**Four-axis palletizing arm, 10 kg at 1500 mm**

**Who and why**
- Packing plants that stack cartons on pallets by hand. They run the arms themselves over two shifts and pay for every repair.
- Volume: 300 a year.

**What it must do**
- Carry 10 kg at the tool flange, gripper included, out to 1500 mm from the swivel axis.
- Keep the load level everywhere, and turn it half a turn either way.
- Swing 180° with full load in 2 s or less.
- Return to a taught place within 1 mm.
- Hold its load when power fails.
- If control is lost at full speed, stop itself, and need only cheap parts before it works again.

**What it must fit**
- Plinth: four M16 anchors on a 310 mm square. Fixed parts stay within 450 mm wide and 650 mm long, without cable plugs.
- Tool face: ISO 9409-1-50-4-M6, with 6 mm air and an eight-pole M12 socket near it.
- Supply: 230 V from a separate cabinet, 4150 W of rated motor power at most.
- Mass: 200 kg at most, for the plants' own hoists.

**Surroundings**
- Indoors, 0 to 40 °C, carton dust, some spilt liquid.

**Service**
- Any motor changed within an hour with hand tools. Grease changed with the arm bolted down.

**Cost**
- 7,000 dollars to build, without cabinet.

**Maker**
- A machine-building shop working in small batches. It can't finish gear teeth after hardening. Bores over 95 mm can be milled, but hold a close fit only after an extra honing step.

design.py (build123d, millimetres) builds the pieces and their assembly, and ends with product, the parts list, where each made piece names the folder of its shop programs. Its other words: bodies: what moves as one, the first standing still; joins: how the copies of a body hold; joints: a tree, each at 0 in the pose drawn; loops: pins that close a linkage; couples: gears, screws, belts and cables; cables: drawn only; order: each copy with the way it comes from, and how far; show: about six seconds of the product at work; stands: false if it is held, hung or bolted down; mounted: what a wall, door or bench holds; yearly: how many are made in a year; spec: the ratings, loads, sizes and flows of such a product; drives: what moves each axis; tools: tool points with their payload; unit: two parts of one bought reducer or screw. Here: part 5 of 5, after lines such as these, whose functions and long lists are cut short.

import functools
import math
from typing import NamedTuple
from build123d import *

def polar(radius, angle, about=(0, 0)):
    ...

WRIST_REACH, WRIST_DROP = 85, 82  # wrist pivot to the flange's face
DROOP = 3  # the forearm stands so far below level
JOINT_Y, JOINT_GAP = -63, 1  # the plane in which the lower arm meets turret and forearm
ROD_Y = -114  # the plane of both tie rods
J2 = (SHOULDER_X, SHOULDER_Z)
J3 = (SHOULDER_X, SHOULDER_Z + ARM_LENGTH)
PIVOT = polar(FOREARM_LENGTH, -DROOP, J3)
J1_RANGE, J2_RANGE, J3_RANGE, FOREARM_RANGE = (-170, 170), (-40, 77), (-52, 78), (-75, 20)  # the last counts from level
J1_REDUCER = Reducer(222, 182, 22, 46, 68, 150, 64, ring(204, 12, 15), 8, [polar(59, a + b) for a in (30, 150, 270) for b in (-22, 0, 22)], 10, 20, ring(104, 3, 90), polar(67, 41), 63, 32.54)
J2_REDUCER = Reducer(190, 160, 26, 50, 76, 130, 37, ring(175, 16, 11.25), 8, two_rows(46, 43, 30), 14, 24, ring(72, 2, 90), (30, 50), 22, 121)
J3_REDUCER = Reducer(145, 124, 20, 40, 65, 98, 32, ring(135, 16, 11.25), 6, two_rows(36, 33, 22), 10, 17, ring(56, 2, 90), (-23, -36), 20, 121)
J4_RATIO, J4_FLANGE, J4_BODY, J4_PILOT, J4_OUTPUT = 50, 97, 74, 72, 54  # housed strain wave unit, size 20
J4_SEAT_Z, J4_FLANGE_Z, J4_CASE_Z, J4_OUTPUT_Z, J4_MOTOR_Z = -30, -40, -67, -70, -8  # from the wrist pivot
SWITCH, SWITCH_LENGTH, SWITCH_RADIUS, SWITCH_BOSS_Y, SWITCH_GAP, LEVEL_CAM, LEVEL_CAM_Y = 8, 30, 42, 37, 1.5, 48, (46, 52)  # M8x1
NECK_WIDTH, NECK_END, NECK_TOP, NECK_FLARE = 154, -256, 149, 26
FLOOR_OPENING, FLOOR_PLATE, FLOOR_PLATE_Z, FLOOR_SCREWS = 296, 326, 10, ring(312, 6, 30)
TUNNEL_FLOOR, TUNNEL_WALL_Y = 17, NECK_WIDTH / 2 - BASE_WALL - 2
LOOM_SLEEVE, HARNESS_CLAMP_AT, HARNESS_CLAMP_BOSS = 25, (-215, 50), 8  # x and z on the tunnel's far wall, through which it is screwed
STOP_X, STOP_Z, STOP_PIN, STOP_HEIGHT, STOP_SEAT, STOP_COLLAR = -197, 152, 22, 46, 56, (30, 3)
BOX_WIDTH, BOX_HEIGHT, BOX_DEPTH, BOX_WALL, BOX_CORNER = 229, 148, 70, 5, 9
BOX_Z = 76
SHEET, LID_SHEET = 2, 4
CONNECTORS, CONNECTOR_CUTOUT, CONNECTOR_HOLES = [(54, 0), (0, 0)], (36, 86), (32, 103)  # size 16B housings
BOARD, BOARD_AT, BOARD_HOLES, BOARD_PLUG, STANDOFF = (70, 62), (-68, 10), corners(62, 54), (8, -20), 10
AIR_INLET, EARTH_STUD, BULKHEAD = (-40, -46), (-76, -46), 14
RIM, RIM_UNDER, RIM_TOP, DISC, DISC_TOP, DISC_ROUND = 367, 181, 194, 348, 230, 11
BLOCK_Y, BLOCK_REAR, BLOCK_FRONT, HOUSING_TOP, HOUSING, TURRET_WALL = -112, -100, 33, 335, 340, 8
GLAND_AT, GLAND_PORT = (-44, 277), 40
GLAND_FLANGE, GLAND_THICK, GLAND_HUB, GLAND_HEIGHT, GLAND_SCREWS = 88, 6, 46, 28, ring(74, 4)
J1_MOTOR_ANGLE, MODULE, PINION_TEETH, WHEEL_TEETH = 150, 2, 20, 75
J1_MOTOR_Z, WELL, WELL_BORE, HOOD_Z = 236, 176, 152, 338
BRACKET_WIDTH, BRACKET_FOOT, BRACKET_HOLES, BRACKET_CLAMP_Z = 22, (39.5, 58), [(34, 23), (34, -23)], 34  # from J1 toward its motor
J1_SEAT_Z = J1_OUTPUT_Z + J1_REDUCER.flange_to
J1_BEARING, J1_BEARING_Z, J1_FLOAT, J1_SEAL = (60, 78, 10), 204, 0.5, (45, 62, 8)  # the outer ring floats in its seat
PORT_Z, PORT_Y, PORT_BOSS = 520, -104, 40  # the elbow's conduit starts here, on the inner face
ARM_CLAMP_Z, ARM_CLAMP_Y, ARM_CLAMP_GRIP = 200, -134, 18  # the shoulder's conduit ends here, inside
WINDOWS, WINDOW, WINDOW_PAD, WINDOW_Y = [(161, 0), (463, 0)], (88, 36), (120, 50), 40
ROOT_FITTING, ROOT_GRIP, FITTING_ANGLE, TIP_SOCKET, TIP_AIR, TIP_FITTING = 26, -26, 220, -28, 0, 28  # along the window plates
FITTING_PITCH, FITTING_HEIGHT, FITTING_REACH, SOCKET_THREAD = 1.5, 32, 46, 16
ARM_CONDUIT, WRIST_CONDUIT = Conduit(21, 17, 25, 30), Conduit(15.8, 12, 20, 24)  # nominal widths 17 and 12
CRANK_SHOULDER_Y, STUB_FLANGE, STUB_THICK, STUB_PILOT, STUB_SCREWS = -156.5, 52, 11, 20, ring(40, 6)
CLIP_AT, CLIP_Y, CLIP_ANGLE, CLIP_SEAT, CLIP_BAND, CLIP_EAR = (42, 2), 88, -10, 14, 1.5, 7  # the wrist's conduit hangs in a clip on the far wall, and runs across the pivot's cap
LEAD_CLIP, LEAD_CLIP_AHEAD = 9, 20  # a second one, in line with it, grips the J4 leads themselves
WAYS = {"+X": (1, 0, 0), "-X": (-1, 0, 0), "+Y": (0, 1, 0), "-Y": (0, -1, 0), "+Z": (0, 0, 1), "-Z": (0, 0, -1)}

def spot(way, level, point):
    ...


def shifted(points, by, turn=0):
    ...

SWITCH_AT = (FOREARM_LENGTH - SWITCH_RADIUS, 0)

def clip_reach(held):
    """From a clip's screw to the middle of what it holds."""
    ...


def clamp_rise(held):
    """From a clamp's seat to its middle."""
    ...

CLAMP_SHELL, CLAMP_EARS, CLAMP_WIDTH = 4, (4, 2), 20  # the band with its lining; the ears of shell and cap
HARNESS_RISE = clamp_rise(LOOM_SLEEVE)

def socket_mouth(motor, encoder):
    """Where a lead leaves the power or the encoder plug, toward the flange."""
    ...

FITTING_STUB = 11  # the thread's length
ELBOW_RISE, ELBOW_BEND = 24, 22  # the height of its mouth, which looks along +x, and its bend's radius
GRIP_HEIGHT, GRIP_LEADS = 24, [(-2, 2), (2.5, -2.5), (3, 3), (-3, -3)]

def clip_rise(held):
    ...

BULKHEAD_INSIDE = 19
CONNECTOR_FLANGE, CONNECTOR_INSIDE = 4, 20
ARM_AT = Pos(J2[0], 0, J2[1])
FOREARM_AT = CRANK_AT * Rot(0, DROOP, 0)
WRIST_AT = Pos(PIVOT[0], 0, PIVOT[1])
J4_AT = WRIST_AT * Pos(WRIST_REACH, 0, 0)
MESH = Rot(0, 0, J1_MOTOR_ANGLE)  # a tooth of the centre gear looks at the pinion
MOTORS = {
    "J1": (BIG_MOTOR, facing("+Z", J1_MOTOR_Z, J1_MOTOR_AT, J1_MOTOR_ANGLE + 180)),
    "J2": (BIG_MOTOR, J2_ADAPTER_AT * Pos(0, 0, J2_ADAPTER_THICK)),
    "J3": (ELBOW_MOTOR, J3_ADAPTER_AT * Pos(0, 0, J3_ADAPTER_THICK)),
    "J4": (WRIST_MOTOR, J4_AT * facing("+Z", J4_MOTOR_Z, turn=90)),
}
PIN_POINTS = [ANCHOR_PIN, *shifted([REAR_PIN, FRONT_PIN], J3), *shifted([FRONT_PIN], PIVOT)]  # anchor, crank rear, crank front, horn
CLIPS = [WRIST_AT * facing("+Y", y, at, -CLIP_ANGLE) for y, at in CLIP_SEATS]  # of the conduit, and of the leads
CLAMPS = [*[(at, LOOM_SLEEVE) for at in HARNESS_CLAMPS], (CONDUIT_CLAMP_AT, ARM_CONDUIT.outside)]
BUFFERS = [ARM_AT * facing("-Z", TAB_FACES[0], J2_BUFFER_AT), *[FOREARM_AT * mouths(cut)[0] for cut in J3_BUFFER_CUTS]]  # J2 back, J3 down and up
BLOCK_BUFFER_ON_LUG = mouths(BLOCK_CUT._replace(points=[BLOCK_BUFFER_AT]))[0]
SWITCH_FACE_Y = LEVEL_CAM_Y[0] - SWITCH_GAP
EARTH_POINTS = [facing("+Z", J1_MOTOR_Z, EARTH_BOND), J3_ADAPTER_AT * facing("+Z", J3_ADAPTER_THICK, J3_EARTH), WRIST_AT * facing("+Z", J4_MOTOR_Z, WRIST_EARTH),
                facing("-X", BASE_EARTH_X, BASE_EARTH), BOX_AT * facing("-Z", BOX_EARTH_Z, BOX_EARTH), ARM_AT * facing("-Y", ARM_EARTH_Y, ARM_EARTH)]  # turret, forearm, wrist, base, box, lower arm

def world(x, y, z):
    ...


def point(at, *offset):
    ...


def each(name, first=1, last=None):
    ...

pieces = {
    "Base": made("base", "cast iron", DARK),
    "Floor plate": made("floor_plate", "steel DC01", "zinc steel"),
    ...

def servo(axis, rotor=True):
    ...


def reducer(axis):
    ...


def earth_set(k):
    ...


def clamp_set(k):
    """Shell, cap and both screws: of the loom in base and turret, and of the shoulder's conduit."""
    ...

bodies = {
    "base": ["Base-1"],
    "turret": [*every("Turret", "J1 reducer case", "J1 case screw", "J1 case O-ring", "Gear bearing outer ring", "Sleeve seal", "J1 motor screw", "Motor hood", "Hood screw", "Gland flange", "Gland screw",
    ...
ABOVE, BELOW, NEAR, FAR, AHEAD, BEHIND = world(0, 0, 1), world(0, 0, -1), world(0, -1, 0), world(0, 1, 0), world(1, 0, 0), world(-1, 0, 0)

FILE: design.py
ALONG_FOREARM, UNDER_FOREARM = (world(c, 0, s) for c, s in (polar(1, -DROOP), polar(1, -DROOP - 90)))


def hinge(name, on, moves, at, axis, **more):
    return {"name": name, "type": "hinge", "on": on, "moves": moves, "at": at, "axis": axis, **more}


def across(at, y):
    return world(at[0], y, at[1])


# The ranges are the controller's. J1 meets its stop pin at 172 degrees, and J2 and J3 their buffers at J2_STOPS and J3_STOPS.
# As on every arm of this kind, J3's range is tied to J2: the forearm stands at J3 - J2 - DROOP from level, which the controller keeps within FOREARM_RANGE
# and the level switch guards at LEVEL_TRIPS. J3 reaches 78 from J2 = 55 on, and -52 up to J2 = 20; each range stands alone here
joints = [
    hinge("J1", "base", "turret", world(0, 0, J1_SEAT_Z), ABOVE, range=list(J1_RANGE)),
    hinge("J2", "turret", "lower arm", across(J2, JOINT_Y), FAR, range=list(J2_RANGE), after={"J3": FOREARM_RANGE[1] + DROOP + J2_RANGE[0]}),
    hinge("J3", "lower arm", "forearm", across(J3, JOINT_Y), NEAR, range=list(J3_RANGE), after={"J2": J3_RANGE[1] - DROOP - FOREARM_RANGE[1]}),
    hinge("wrist pivot", "forearm", "wrist", across(PIVOT, 0), FAR),
    hinge("J4", "wrist", "flange", point(J4_AT, 0, 0, J4_CASE_Z), ABOVE, range=[-360, 360]),
    hinge("crank pivot", "lower arm", "crank", across(J3, CRANK_SHOULDER_Y), FAR),
    # All four rod ends are ball joints, of which only the swing in the arm's plane is listed
    hinge("rear rod foot", "turret", "rear rod", across(PIN_POINTS[0], ROD_Y), FAR),
    hinge("upper rod foot", "crank", "upper rod", across(PIN_POINTS[2], ROD_Y), FAR),
    hinge("J1 input", "turret", "centre gear", world(0, 0, J1_BEARING_Z), ABOVE),
    hinge("J1 motor", "turret", "J1 rotor", point(MOTORS["J1"][1], 0, 0, 0), ABOVE),
    hinge("J2 motor", "turret", "J2 rotor", point(MOTORS["J2"][1], 0, 0, 0), FAR),
    hinge("J3 motor", "forearm", "J3 rotor", point(MOTORS["J3"][1], 0, 0, 0), FAR),
    hinge("J4 motor", "wrist", "J4 rotor", point(MOTORS["J4"][1], 0, 0, 0), ABOVE),
]


def put(way, travel, *names):
    """One step: whole pieces by their names, single copies by theirs."""
    return {"put": [copy for name in names for copy in ([name] if name[0] == "@" or name[-2] == "-" or name[-3] == "-" else each(name))], "from": way, "travel": travel}


def group(name, way, travel, first, *steps):
    """Builds a unit on the bench, and then fits it."""
    return [{"group": name, "steps": [{"put": first}, *steps]}, put(way, travel, "@" + name)]


def stretched(name):
    return {"put": each(name), "in_place": "opened"}


def reducer_steps(axis, way, *more):
    return [*group(f"{axis} reducer", way, 120, reducer(axis), stretched(f"{axis} case O-ring"), *more), put(way, 60, f"{axis} case screw")]


def earth_steps(k, way, travel=20):
    return [put(way, travel, copy) for copy in earth_set(k)]


def motor_steps(axis, adapter, travel, *more):
    fitted = (put(FAR, 20, f"{axis} input seal"), stretched(f"{axis} adapter O-ring"), *more)
    return [*group(f"{axis} adapter", FAR, travel, each(adapter), *fitted), put(FAR, travel, f"{axis} adapter screw"),
            put(FAR, travel + 40, *servo(axis)), put(FAR, 240, f"{axis} motor screw"), put(NEAR, 90, f"{axis} end screw")]


def pin_steps(pin, way):
    return [put(way, 30, f"Rod pin-{pin}"), put(way, 40, *each("Pin screw", 4 * pin - 3, 4 * pin))]


def eye_steps(pin, way):
    return [put(way, 10, f"Eye washer-{pin}"), put(way, 25, f"Eye screw-{pin}")]


def rod_steps(rod, tube, along, pin):
    """The studs are TIG welded into the tube, nuts and rod ends are run on from both ends, and the rod is screwed to that pin."""
    back = [-v for v in along]
    return [*group(f"rod {rod}", NEAR, 30, [tube], put(back, 30, f"Right stud-{rod}"), put(along, 30, f"Left stud-{rod}"), put(back, 45, f"Right jam nut-{rod}"), put(along, 45, f"Left jam nut-{rod}"),
                   put(back, 35, f"Right rod end-{rod}", f"Right rod ball-{rod}"), put(along, 35, f"Left rod end-{rod}", f"Left rod ball-{rod}")), *eye_steps(pin, NEAR)]


def hung_on_crank(name, pin, axis, first, *steps):
    """A unit is slid by its rod's free end onto that pin of the crank, and then swung to its place; so only one fit is entered at a time."""
    swing = {"at": across(PIN_POINTS[pin - 1], ROD_Y), "axis": axis, "angle": 12}
    return [{"group": name, "steps": [{"put": first}, *steps]}, {**put(FAR, 24, "@" + name), "turn": swing}, *eye_steps(pin, FAR)]


def zero_steps(k, way):
    return [put(way, 10, f"Zero plate-{k}"), put(way, 15, *each("Zero screw", 2 * k - 1, 2 * k))]


def cheek_steps(k, way):
    return [put(way, 35, f"Wrist seal-{k}"), put(way, 25, f"Wrist bearing cone-{k}", f"Wrist bearing cup-{k}"), put(way, 15, f"Wrist shim-{k}"), put(way, 15, f"Wrist cap-{k}"),
            put(way, 15, *each("Cap screw", 4 * k + 1, 4 * k + 4))]


def out_of(at):
    """The way that a place's z looks."""
    return point(Location((0, 0, 0), at.orientation), 0, 0, 1)


def buffer_step(k):
    return put(out_of(BUFFERS[k - 1]), 15, f"Buffer-{k}")


def clamp_steps(k, moves, *more):
    """A clamp is shut round loom or conduit in the open, and only then carried in with it."""
    (shell, cap, *both), way = clamp_set(k), out_of(CLAMPS[k - 1][0])
    return [{"group": f"clamp {k}", "steps": [{"put": [shell]}, put(way, 20, cap), put(way, 15, *both), *more]}, {"put": [f"@clamp {k}"], "path": [world(*move) for move in moves]}]


# The harness is a made-up loom. Its plugs pass the bare holes and lock nuts, one after another; clamps, conduits and split fittings are shut round it afterwards.
order = [
    {"put": ["Base-1"]},
    put(ABOVE, 70, "Stop pin"), put(ABOVE, 10, "Keeper washer"), put(ABOVE, 20, "Keeper screw"), put(FAR, 20, "Grease plug-4"), *zero_steps(5, FAR), *earth_steps(4, BEHIND, 45),
    put(ABOVE, 95, *each("Deck plug", 1, 6)), put(ABOVE, 90, "Carrier dowel-1"),
    *group("turret", ABOVE, 120, ["Turret-1"], put(BELOW, 90, "Sleeve seal"),
           *reducer_steps("J1", BELOW, put(ABOVE, 20, "Centre gear"), put(ABOVE, 40, "Gear screw"), put(ABOVE, 20, "Gear bearing outer ring", "Gear bearing inner ring")),
           put(NEAR, 20, "Grease plug-1"), put(ABOVE, 20, "Grease plug-5"), *zero_steps(6, FAR), put(out_of(BLOCK_BUFFER_ON_LUG), 20, "Block buffer"), put(out_of(BLOCK_BUFFER_ON_LUG), 45, "Block screw")),
    put(BELOW, 130, "J1 carrier screw"),
    *group("sleeve", BELOW, 250, ["Cable sleeve-1"], stretched("Sleeve O-ring"), put(BELOW, 20, "Loom guide"), put(ABOVE, 20, "Sleeve bush")), put(BELOW, 100, *each("Sleeve washer", 1, 4)), put(BELOW, 110, "Sleeve screw"),
    *earth_steps(1, ABOVE, 120),
    # The loom is fed through tunnel and sleeve, and out of the J1 motor's empty well, above which the turret's clamp is shut; the base's is shut behind the tunnel's mouth.
    *clamp_steps(2, [(0, 0, 5), (*polar(60, J1_MOTOR_ANGLE), 0), (0, 0, 120)], put(point(MESH, 1, 0, 0), 15, "Harness bracket"), put(point(MESH, 1, 0, 0), 15, "Bracket clamp screw")),
    put(ABOVE, 120, "Bracket screw"), *clamp_steps(1, [(0, -13, 0), (0, 0, 8.5), (-80, 0, 0)]), put(FAR, 20, "Harness screw"),
    # The J2 leads go into the barrel, and the arm's branch out of the gland's port, where the flange is threaded over it.
    *group("J1 motor", ABOVE, 200, servo("J1"), put(BELOW, 60, "Pinion"), put(BELOW, 10, "Pinion washer"), put(BELOW, 25, "J1 end screw")), put(ABOVE, 220, "J1 motor screw"),
    *reducer_steps("J2", NEAR), *motor_steps("J2", "Shoulder adapter", 200), *zero_steps(1, AHEAD),
    *group("gland", NEAR, 20, ["Gland flange-1"], put(FAR, 20, "Cable bush")), put(NEAR, 30, "Gland screw"),
    *group("lower arm", NEAR, 150, ["Lower arm-1"], put(FAR, 60, "Carrier dowel-2", "Carrier dowel-3"), buffer_step(1), *earth_steps(6, NEAR, 90)),
    put(NEAR, 60, *each("Hub washer", 1, 6)), put(NEAR, 110, "J2 carrier screw"), *zero_steps(2, AHEAD), *zero_steps(3, AHEAD),
    *group("forearm", FAR, 160, ["Forearm-1"], buffer_step(2), buffer_step(3), *reducer_steps("J3", NEAR), *motor_steps("J3", "Elbow adapter", 100, put(FAR, 20, "Grease plug-6"), *earth_steps(2, FAR)),
           *zero_steps(4, ALONG_FOREARM), put(FAR, 35, "Level switch"), put(FAR, 15, "Switch nut")),
    put(NEAR, 40, *each("Elbow washer", 1, 6)), put(NEAR, 70, "J3 carrier screw"), put(NEAR, 50, "Grease plug-2", "Grease plug-3"),
    *group("stub axle", NEAR, 30, ["Stub axle-1"], stretched("Stub axle O-ring")), put(NEAR, 70, "Stub axle screw"),
    put(NEAR, 50, "Sealing ring"), put(NEAR, 50, "Crank bearing cone-1"),
    *group("crank", NEAR, 160, ["Bell crank-1"], put(FAR, 20, "Circlip-1"), put(NEAR, 35, "Circlip-2"), put(FAR, 20, "Crank bearing cup-1"), put(NEAR, 30, "Crank bearing cup-2"), *pin_steps(2, FAR), *pin_steps(3, FAR)),
    put(NEAR, 35, "Crank bearing cone-2"), put(NEAR, 20, "Lock nut"), put(NEAR, 15, "Crank cap"), put(NEAR, 15, *each("Cap screw", 1, 4)),
    *hung_on_crank("anchor", 2, FAR, ["Rod anchor-1"], *pin_steps(1, NEAR), *rod_steps(1, "Rear tube-1", ABOVE, 1)), put(NEAR, 40, "Anchor dowel-1", "Anchor dowel-2"), put(NEAR, 50, "Anchor screw"),
    *hung_on_crank("wrist", 3, NEAR, ["Wrist-1"], *earth_steps(3, ABOVE), put(NEAR, 30, "Wrist circlip-1"), put(FAR, 30, "Wrist circlip-2"),
                   put(BELOW, 30, "J4 reducer case", "J4 flexspline", "J4 wave generator"), put(BELOW, 50, "J4 case screw"), put(ABOVE, 170, *servo("J4")), put(ABOVE, 150, "J4 motor screw"),
                   put(BELOW, 50, "J4 end screw"), *group("flange", BELOW, 15, ["Tool flange-1"], put(ABOVE, 15, "Flange dowel")), put(BELOW, 25, "Flange screw"),
                   *pin_steps(4, NEAR), *rod_steps(2, "Upper tube-1", ALONG_FOREARM, 4)),
    put(NEAR, 150, "Wrist axle"), put(FAR, 40, "Axle ring"), put(UNDER_FOREARM, 25, "Axle set screw"), *cheek_steps(2, FAR), *cheek_steps(1, NEAR),
    # The shoulder's conduit and its clamp are shut round the branch beside the recess; the branch is then drawn up the arm and out of its port.
    *clamp_steps(3, [(0, -3, 0), (0, 0, -120), (0, -80, 0)]), put(FAR, 30, "Arm clamp screw"), put(NEAR, 20, "Conduit gland-1"), put(FAR, 20, "Conduit gland-2"),
    # It goes on through root plate, forearm and tip plate. Each plate, held off its window, takes its fittings round the leads, and is then screwed down.
    *group("root plate", FAR, 30, ["Root plate-1"], put(FAR, 20, "Cord grip"), put(NEAR, 15, "Conduit nut-2"), put(FAR, 20, "Conduit elbow"), put(NEAR, 15, "Conduit nut-1")),
    *group("tip plate", FAR, 30, ["Tip plate-1"], put(FAR, 20, "Tool socket"), put(NEAR, 20, "Socket nut"), put(FAR, 25, "Air bulkhead-2"), put(NEAR, 25, "Bulkhead nut-2"),
           put(FAR, 20, "Tip elbow"), put(NEAR, 15, "Tip nut")),
    put(FAR, 20, "Window screw"), put(FAR, 10, "Conduit clip", "Lead clip"), put(FAR, 20, "Clip screw"),
    put(BEHIND, 30, "Connector box"), put(BEHIND, 90, "Box screw"), *earth_steps(5, BEHIND, 70),
    *group("connector plate", BEHIND, 50, ["Connector plate-1"], put(BEHIND, 30, "Power connector", "Signal connector"), put(BEHIND, 40, "Connector screw"), put(BEHIND, 25, "Air bulkhead-1"),
           put(AHEAD, 25, "Bulkhead nut-1"), put(AHEAD, 25, "Earth stud"), put(BEHIND, 20, "Earth washer"), put(BEHIND, 20, "Earth nut")),
    put(BEHIND, 25, "Plate screw"),
    *group("battery", BEHIND, 50, ["Battery lid-1"], put(AHEAD, 15, *each("Standoff", 1, 4)), put(AHEAD, 20, "Battery board"), put(AHEAD, 15, "Board screw")), put(BEHIND, 20, "Battery lid screw"),
    put(ABOVE, 110, "Motor hood"), put(ABOVE, 115, "Hood screw"), put(FAR, 80, "Shoulder cover"), put(FAR, 90, "Cover screw"),
    put(BELOW, 20, "Floor plate"), put(BELOW, 25, "Floor plate screw"),
]

FRAMES = {"base": Location(), "turret": Location(), "lower arm": ARM_AT, "forearm": FOREARM_AT, "wrist": WRIST_AT}
TO_X, TO_Y, TO_Z, BACK_X, BACK_Y, BACK_Z = (WAYS[way] for way in ("+X", "+Y", "+Z", "-X", "-Y", "-Z"))

INSERT_X = NECK_END - BOX_DEPTH - LID_SHEET + CONNECTOR_INSIDE
POWER_Y, SIGNAL_Y = (y for y, _ in CONNECTORS)


def cable(d, finish, *stations):
    """Stations are (body, place, heading), each in its link's frame."""
    turned_ways = [(FRAMES[body] * Pos(way)).position - FRAMES[body].position for body, _, way in stations]
    return {"d": d, "finish": finish, "through": [[body, point(FRAMES[body], *at), world(*[round(v, 3) for v in way.normalized()])] for (body, at, _), way in zip(stations, turned_ways)]}


def abreast(way, offset):
    """The stations of one lead in a bundle whose middle runs along way; offset is its place at the first."""
    offset, last, stations = Vector(offset), Vector(way[0][2]), []
    for body, at, heading in way:
        if last.get_angle(Vector(heading)) > 1:
            offset = offset.rotate(Axis((0, 0, 0), last.cross(Vector(heading))), last.get_angle(Vector(heading)))
        stations, last = [*stations, (body, tuple(Vector(at) + offset), heading)], Vector(heading)
    return stations


class Lead(NamedTuple):
    d: float
    finish: str
    in_loom: tuple  # its place in the clamps of base and turret
    in_conduit: tuple = ()


ORANGE, GREEN, GREY, EARTH, AIR_TUBE, CONDUIT_FINISH = "orange rubber", "green rubber", "grey rubber", "green-yellow plastic", "blue plastic", "#463c05 plastic"
LOOM = {  # 23.5 across; the last eight are 15.5 across, and fill 56 % of the conduit's bore
    "J1 power": Lead(9, ORANGE, (-1, 7)), "J1 encoder": Lead(6, GREEN, (6.5, 5.5)), "J2 power": Lead(9, ORANGE, (6.5, -2)), "J2 encoder": Lead(6, GREEN, (2, -8.5)),
    "J3 power": Lead(5.5, ORANGE, (-4, -8), (-3.5, -3.5)), "J3 encoder": Lead(4.5, GREEN, (-4.5, 1), (-5, 1.5)), "J4 power": Lead(5, ORANGE, (-8, 4.5), (4.5, -2.5)),
    "J4 encoder": Lead(4.5, GREEN, (-9.5, 0), (-2, 5)), "tool": Lead(4, GREY, (-6, -3.5), (1, -5.5)), "level switch": Lead(3, GREY, (1.5, 1.5), (-1, 0.5)),
    "air": Lead(6, AIR_TUBE, (-1, -3), (3.5, 3)), "earth": Lead(2.5, EARTH, (-9.5, -4), (0.5, -2)),
}

# Between the clamps of base and turret the leads are laid up, greased, in a braided sleeve. It hangs clear of the floor plate, and rises in one bend through the bell mouth.
# J1 twists these 0.41 m by 415 degrees a metre, or by 600 if only bend and riser give; the leads bear 900. Their lay is not drawn
LOOM_BEND, LOOM_LOW, LOOM_TURN, TURRET_CLAMP_Z = 82, FLOOR_PLATE_Z + 19, -13, J1_MOTOR_Z + BRACKET_CLAMP_Z  # the bend's radius, its lowest point, and its heading in plan


def in_bend(angle):
    back, down = polar(LOOM_BEND, angle)
    return ("base", (*polar(back - LOOM_BEND, LOOM_TURN), LOOM_LOW + LOOM_BEND - down), (*polar(down, LOOM_TURN), back))


LOOM_WAY = [
    *[("base", (HARNESS_CLAMP_AT[0] + side * CLAMP_WIDTH / 2, TUNNEL_WALL_Y - HARNESS_RISE, HARNESS_CLAMP_AT[1]), TO_X) for side in (-1, 1)], *[in_bend(angle) for angle in (90, 45, 0)],
    *[("turret", (0, 0, TURRET_CLAMP_Z + side * CLAMP_WIDTH / 2), TO_Z) for side in (-1, 1)],
]


def riser(name, y, z, x=INSERT_X):
    """From its place on the connector plate to the turret's clamp."""
    return [("base", (x, y, z), TO_X), *abreast(LOOM_WAY, (0, *LOOM[name].in_loom))]


def lead(name, *stations):
    return cable(LOOM[name].d, LOOM[name].finish, *stations)


def plug(axis, body, encoder, heading, offset=(0, 0, 0)):
    motor, at = MOTORS[axis]
    return (body, tuple((FRAMES[body].inverse() * at * Pos(socket_mouth(motor, encoder)) * Pos(offset)).position), heading)


def in_window(window, x, y, z, heading):
    return ("forearm", (WINDOWS[window][0] + x, y, z), heading)


def through_elbow(window, x, angle):
    """In at the mouth of an elbow fitting that looks that way, and on into the forearm."""
    inward, plate = spot("+Y", 0, polar(-1, angle)), WINDOW_Y + SHEET
    way = [(FITTING_REACH - 2, ELBOW_RISE, inward), (ELBOW_BEND, ELBOW_RISE, inward), (0, ELBOW_RISE - ELBOW_BEND, BACK_Y), (0, -FITTING_STUB, BACK_Y)]
    return [in_window(window, x + polar(reach, angle)[0], plate + rise, polar(reach, angle)[1], heading) for reach, rise, heading in way]


def backward(stations):
    return [(body, at, tuple(-v for v in heading)) for body, at, heading in stations[::-1]]


def in_clip(k, held, *sides):
    """Through a clip on the wrist, so far before or behind its middle."""
    return [("wrist", tuple((WRIST_AT.inverse() * CLIPS[k] * Pos(side, clip_reach(held), clip_rise(held))).position), spot("+Y", 0, polar(1, CLIP_ANGLE))) for side in sides]


# Each joint has a conduit of its own, which is held at both ends and hangs free between them; the stations between the ends only give it its curve.
ROOT_ELBOW, TIP_ELBOW = through_elbow(0, ROOT_FITTING, FITTING_ANGLE), backward(through_elbow(1, TIP_FITTING, 0))
ARM_RUN_Y = ARM_CLAMP_Y - clamp_rise(ARM_CONDUIT.outside)
SHOULDER_WAY = [*[("turret", (GLAND_AT[0], BLOCK_Y - GLAND_HEIGHT - rise, GLAND_AT[1]), BACK_Y) for rise in (14, FITTING_HEIGHT)], ("turret", (104, -257, 380), (0.4, 0.1, 0.9)),
                ("lower arm", (-6, -184, 99), (-0.25, 0.3, 0.9)), *[("lower arm", (0, ARM_RUN_Y, ARM_CLAMP_Z + side), TO_Z) for side in (-10, 20)]]
ELBOW_WAY = [*[("lower arm", (0, PORT_Y + rise, PORT_Z), TO_Y) for rise in (14, FITTING_HEIGHT)], ("lower arm", (-23, 32, PORT_Z), (-0.3, 0.95, 0)), ("forearm", (-4, 173, -77), (0.78, 0.1, 0.62)), ROOT_ELBOW[0]]
WRIST_WAY = [TIP_ELBOW[-1], ("forearm", (607, 82, 12), (0.9, 0.4, -0.1)), *in_clip(0, WRIST_CONDUIT.outside, -6, 6)]
UP_WRIST_WALL = ("wrist", (81, 77, 10), (-0.7, -0.4, 0.55))
ARM_WAY = [("turret", (GLAND_AT[0], BLOCK_Y + 12, GLAND_AT[1]), BACK_Y), *SHOULDER_WAY, ("lower arm", (0, ARM_RUN_Y, PORT_Z - 40), TO_Z), ("lower arm", (0, PORT_Y - 14, PORT_Z), TO_Y), *ELBOW_WAY, *ROOT_ELBOW[1:]]


def up_arm(name):
    """From the turret's room into the forearm."""
    a, b = LOOM[name].in_conduit
    return abreast(ARM_WAY, (a, 0, b))


def over_clamp(name):
    """Over from the turret's clamp toward the gland."""
    a, b = LOOM[name].in_conduit
    return ("turret", (a - 32, -25, TURRET_CLAMP_Z + 38 + b), (-0.7, -0.7, 0))


def to_tip(dz, x):
    """Along the forearm."""
    return [in_window(0, ROOT_FITTING + 36, -6, dz, TO_X), in_window(1, x - 30, -10, dz, TO_X)]


def to_wrist(dz, offset):
    return [*to_tip(dz, TIP_FITTING), *abreast([*TIP_ELBOW[:-1], *WRIST_WAY, *in_clip(1, LEAD_CLIP, 6), UP_WRIST_WALL], (offset[0], 0, offset[1]))]


def from_root(k):
    """Out through the cord grip."""
    dx, dz = GRIP_LEADS[k]
    return [in_window(0, ROOT_GRIP + dx, WINDOW_Y + SHEET + rise, dz, TO_Y) for rise in (-FITTING_STUB, GRIP_HEIGHT)]


def battery_lead(finish, step):
    """With a bight that lets the lid come out."""
    y, z = shifted([BOARD_PLUG], (BOARD_AT[0] + step, BOX_Z + BOARD_AT[1]))[0]
    return cable(2, finish, ("base", (INSERT_X - 7, y, z), TO_X), ("base", (INSERT_X + 30 + step, y, BOX_Z + 15), TO_Z), ("base", (INSERT_X + 30 + step, -35, BOX_Z + 55), TO_Y),
                 ("base", (INSERT_X, SIGNAL_Y - 8 - step, BOX_Z + 20), BACK_X))


def earth_lug(k, body, heading):
    return (body, tuple((FRAMES[body].inverse() * EARTH_POINTS[k] * Pos(0, 0, 6)).position), heading)


def earth_wire(*stations):
    return lead("earth", *stations)


STUD_LUG = (EARTH_STUD[0], BOX_Z + EARTH_STUD[1], INSERT_X - 12)
IN_ARM = len(SHOULDER_WAY) + 1  # so many stations lie before the lower arm's earth screw

# The cabinet, which is left out, takes 230 V and holds the breaker, the four servo amplifiers with their overcurrent trips, the 24 V supply and the safety relay.
# Its stop buttons and the level switch take torque off the amplifiers and 24 V off the brakes, which then close.
# Motor phases, 230 V, from one amplifier each, by the power connector (16 A a contact):
#   J1 and J2 6 A, 18 A peak, each in its own lead of 1.5 mm2; J3 4 A, 12 A peak, in 0.75 mm2; J4 2.8 A, 8.4 A peak, in 0.5 mm2.
# Every lead is a torsion cable for robots, good for 450 degrees in 0.5 m, with a polyurethane sheath from end to end, on which its plug seals and grips.
#   The motors' and encoders' are screened; thin-wall 600 V ETFE cores keep those of J3 and J4 slim. The cord grip holds J3's, and the lead clip J4's.
# Brakes, 24 V from the amplifiers' brake outputs, a pair in each motor lead: J1 and J2 0.8 A, J3 0.5 A, J4 0.3 A.
# Encoders, 5 V 0.15 A each from their amplifiers, with RS-485, by the signal connector, each in its own lead, with its motor's thermal protector.
# Encoder back-up, 3.6 V 0.4 mA from the cell on the battery board, by one diode for each axis, joins those leads at the signal connector; its four pairs are drawn as one
# Level switch, 24 V 20 mA from the safety relay and back to it, by the signal connector; its lead parts at a plug behind the tip plate, which is not drawn
# Tool, 24 V 2 A and six signals from the cabinet's inputs and outputs, by the signal connector to the M12 socket; air, 6 bar, in a 6 mm tube.
# Earth, 1.5 mm2, runs from the power connector to its stud, and on from screw to screw in box, base, turret, lower arm, forearm and wrist.
# Each screw has a toothed washer on a bare seat; the wires' ring lugs are not drawn
cables = [
    lead("J1 power", *riser("J1 power", POWER_Y - 8, 50), plug("J1", "turret", False, TO_Z)),
    lead("J1 encoder", *riser("J1 encoder", SIGNAL_Y + 8, 50), plug("J1", "turret", True, TO_Z, (0, 0, -75)), plug("J1", "turret", True, TO_Z)),
    lead("J2 power", *riser("J2 power", POWER_Y - 8, 62), ("turret", (30, 30, 314), (0.72, 0.68, 0.05)), ("turret", (92, 84, 333), (0.4, 0.55, 0.7)), plug("J2", "turret", False, TO_Y)),
    lead("J2 encoder", *riser("J2 encoder", SIGNAL_Y + 8, 62), ("turret", (22, 28, 306), (0.5, 0.85, 0.1)), ("turret", (80, 108, 330), (0.3, 0.55, 0.8)), plug("J2", "turret", True, TO_Y)),
    cable(LOOM_SLEEVE, "black plastic", *LOOM_WAY),
    *[cable(conduit.outside, CONDUIT_FINISH, *way) for conduit, way in ((ARM_CONDUIT, SHOULDER_WAY), (ARM_CONDUIT, ELBOW_WAY), (WRIST_CONDUIT, WRIST_WAY))],
    lead("J3 power", *riser("J3 power", POWER_Y - 8, 74), over_clamp("J3 power"), *up_arm("J3 power"), in_window(0, 0, 8, 3, BACK_X), *from_root(0), plug("J3", "forearm", False, BACK_X, (6, 0, 8))),
    lead("J3 encoder", *riser("J3 encoder", SIGNAL_Y - 8, 74), over_clamp("J3 encoder"), *up_arm("J3 encoder"), in_window(0, 0, 12, -2, BACK_X), *from_root(1), plug("J3", "forearm", True, BACK_X, (6, 0, 8))),
    lead("J4 power", *riser("J4 power", POWER_Y + 4, 50), over_clamp("J4 power"), *up_arm("J4 power"), *to_wrist(8, (0.5, 2.5)), plug("J4", "wrist", False, TO_Z, (0.5, 0, 0))),
    lead("J4 encoder", *riser("J4 encoder", SIGNAL_Y - 8, 62), over_clamp("J4 encoder"), *up_arm("J4 encoder"), *to_wrist(-8, (0.5, -2.5)), plug("J4", "wrist", True, TO_Z, (0.5, 0, 0))),
    lead("tool", *riser("tool", SIGNAL_Y - 8, 50), over_clamp("tool"), *up_arm("tool"), *to_tip(14, TIP_SOCKET), in_window(1, TIP_SOCKET, WINDOW_Y + SHEET - 15, 0, TO_Y)),
    lead("level switch", *riser("level switch", SIGNAL_Y + 8, 74), over_clamp("level switch"), *up_arm("level switch"), *to_tip(7, TIP_SOCKET)[:1], ("forearm", (SWITCH_AT[0] - 30, -14, 0), TO_X),
         ("forearm", (SWITCH_AT[0], SWITCH_FACE_Y - SWITCH_LENGTH, 0), TO_Y)),
    lead("air", *riser("air", AIR_INLET[0], BOX_Z + AIR_INLET[1], INSERT_X - CONNECTOR_INSIDE + BULKHEAD_INSIDE), over_clamp("air"), *up_arm("air"), *to_tip(0, TIP_AIR),
         in_window(1, TIP_AIR, WINDOW_Y + SHEET - BULKHEAD_INSIDE, 0, TO_Y)),
    earth_wire(("base", (INSERT_X, POWER_Y - 8, BOX_Z - 38), TO_X), ("base", (INSERT_X + 14, 0, BOX_Z - 58), BACK_Y), ("base", (STUD_LUG[2], *STUD_LUG[:2]), BACK_X)),
    earth_wire(("base", (STUD_LUG[2], *STUD_LUG[:2]), TO_X), ("base", (INSERT_X + 22, 0, BOX_Z - 62), TO_Y), ("base", (INSERT_X + 10, 70, BOX_Z - 44), (-0.3, 0.7, 0.6)), earth_lug(4, "base", TO_X)),
    earth_wire(earth_lug(4, "base", BACK_X), ("base", (INSERT_X + 12, 60, BOX_Z + 10), (0, -0.8, 0.6)), earth_lug(3, "base", TO_X)),
    earth_wire(earth_lug(3, "base", BACK_X), ("base", (NECK_END - 4, 6, BOX_Z), BACK_Z), *riser("earth", 0, 0)[1:], ("turret", (-30, -32, 292), (-0.8, -0.6, 0)), ("turret", (-85, -36, 272), (-1, 0.2, -0.3)),
               earth_lug(0, "turret", BACK_Z)),
    earth_wire(earth_lug(0, "turret", TO_Z), ("turret", (-85, -42, 280), (0.9, -0.4, 0)), *up_arm("earth")[:IN_ARM], ("lower arm", (20, -152, ARM_CLAMP_Z + 42), TO_X),
               ("lower arm", (40, -148, ARM_CLAMP_Z + 20), BACK_Z), earth_lug(5, "lower arm", TO_Y)),
    earth_wire(earth_lug(5, "lower arm", BACK_Y), ("lower arm", (-34, -146, ARM_CLAMP_Z), TO_Z), *up_arm("earth")[IN_ARM:], in_window(0, 2, 18, 4, BACK_X), *from_root(2), ("forearm", (105, 84, 22), BACK_X),
               earth_lug(1, "forearm", BACK_Y)),
    earth_wire(earth_lug(1, "forearm", TO_Y), ("forearm", (108, 80, 14), TO_X), *backward(from_root(3)), in_window(0, 4, -14, -16, TO_X), *to_wrist(-16, (-3, 0)),
               ("wrist", (64, 54, 28), (-0.2, -1, 0)), earth_lug(2, "wrist", BACK_Z)),
    battery_lead("red plastic", -2.5),
    battery_lead("black plastic", 2.5),
]

product = {
    "name": "Four-axis palletizing arm, 10 kg, 1500 mm",
    "yearly": 300,
    "pieces": pieces,
    "bodies": bodies,
    "joins": [
        *[[f"{side} stud-{rod}", tube, "weld"] for rod, tube in ((1, "Rear tube-1"), (2, "Upper tube-1")) for side in ("Right", "Left")],
        *[[dowel, "Turret-1", "press"] for dowel in each("Anchor dowel", 1, 2)],
        ["Sleeve seal-1", "Turret-1", "press"], ["J2 input seal-1", "Shoulder adapter-1", "press"], ["J3 input seal-1", "Elbow adapter-1", "press"],
        *[[seal, "Wrist-1", "press"] for seal in each("Wrist seal", 1, 2)],
        ["Sleeve bush-1", "Cable sleeve-1", "press"], ["Loom guide-1", "Cable sleeve-1", "press"],
        ["Carrier dowel-1", "Base-1", "press"], *[[dowel, "Lower arm-1", "press"] for dowel in each("Carrier dowel", 2, 3)], ["Flange dowel-1", "Tool flange-1", "press"],
        ["Cable bush-1", "Gland flange-1", "press"], ["Gear bearing inner ring-1", "Centre gear-1", "press"],
        *[[cup, "Bell crank-1", "press"] for cup in each("Crank bearing cup", 1, 2)],
        *[[cone, "Wrist axle-1", "press"] for cone in each("Wrist bearing cone", 1, 2)],
        *[[cone, "Stub axle-1", "press"] for cone in each("Crank bearing cone", 1, 2)],
    ],
    "joints": joints,
    "loops": [
        {"between": ["rear rod", "crank"], "at": across(PIN_POINTS[1], ROD_Y), "axis": FAR},
        {"between": ["upper rod", "wrist"], "at": across(PIN_POINTS[3], ROD_Y), "axis": FAR},
    ],
    "couples": [
        {"follows": "J1 input", "drive": "J1", "ratio": -J1_REDUCER.ratio, "between": ["J1 input gear-1", "J1 reducer carrier-1"], "unit": True},  # the carrier stands, and the case turns
        {"follows": "J1 motor", "drive": "J1 input", "ratio": -WHEEL_TEETH / PINION_TEETH, "between": ["Pinion-1", "Centre gear-1"]},
        {"follows": "J2 motor", "drive": "J2", "ratio": J2_REDUCER.ratio, "between": ["J2 input gear-1", "J2 cycloid discs-1"], "unit": True},
        {"follows": "J3 motor", "drive": "J3", "ratio": J3_REDUCER.ratio, "between": ["J3 input gear-1", "J3 cycloid discs-1"], "unit": True},
        {"follows": "J4 motor", "drive": "J4", "ratio": -J4_RATIO, "between": ["J4 wave generator-1", "J4 flexspline-1"], "unit": True},
    ],
    "drives": [
        {"joint": axis, "by": [f"{axis} stator-1", f"{axis} rotor-1"], "rated": rated, "peak": peak, "speed": speed, "brake": True}
        for axis, rated, peak, speed in (("J1", 465, 1200, 147), ("J2", 412, 1029, 145), ("J3", 167, 412, 148), ("J4", 25, 56, 360))
    ],
    "tools": [{"on": "Tool flange-1", "at": point(J4_AT, 0, 0, -WRIST_DROP), "payload_kg": 10}],
    "cables": cables,
    "order": order,
    "show": [
        {"move": {"J1": -60, "J2": 45, "J3": 5, "J4": 0}, "seconds": 1.3},
        {"move": {"J2": 62, "J3": 12}, "seconds": 0.6},
        {"move": {"J2": 10, "J3": 5}, "seconds": 0.9},
        {"move": {"J1": 115, "J2": 30, "J3": 30, "J4": 180}, "seconds": 1.6},
        {"move": {"J2": 55, "J3": 35}, "seconds": 0.7},
        {"move": {"J1": 0, "J2": 0, "J3": 0, "J4": 0}, "seconds": 1.4},
    ],
    "stands": False,
    "mounted": ["Base-1"],
    "spec": {
        "grams": 150000,
        "volts": 230,
        "watts": 4150,
        "loads": [
            {"on": "Tool flange-1", "newtons": 320, "way": BELOW},  # the payload, at 22 m/s2
            {"on": "Tool flange-1", "newtons": 220, "way": AHEAD},
            {"on": "Stop pin-1", "newtons": 6100, "way": FAR, "at": world(STOP_X, 0, RIM_UNDER + 8)},  # J1's peak torque
        ],
        "mates": [["Tool flange-1", "PCD 50"]],
    },
}
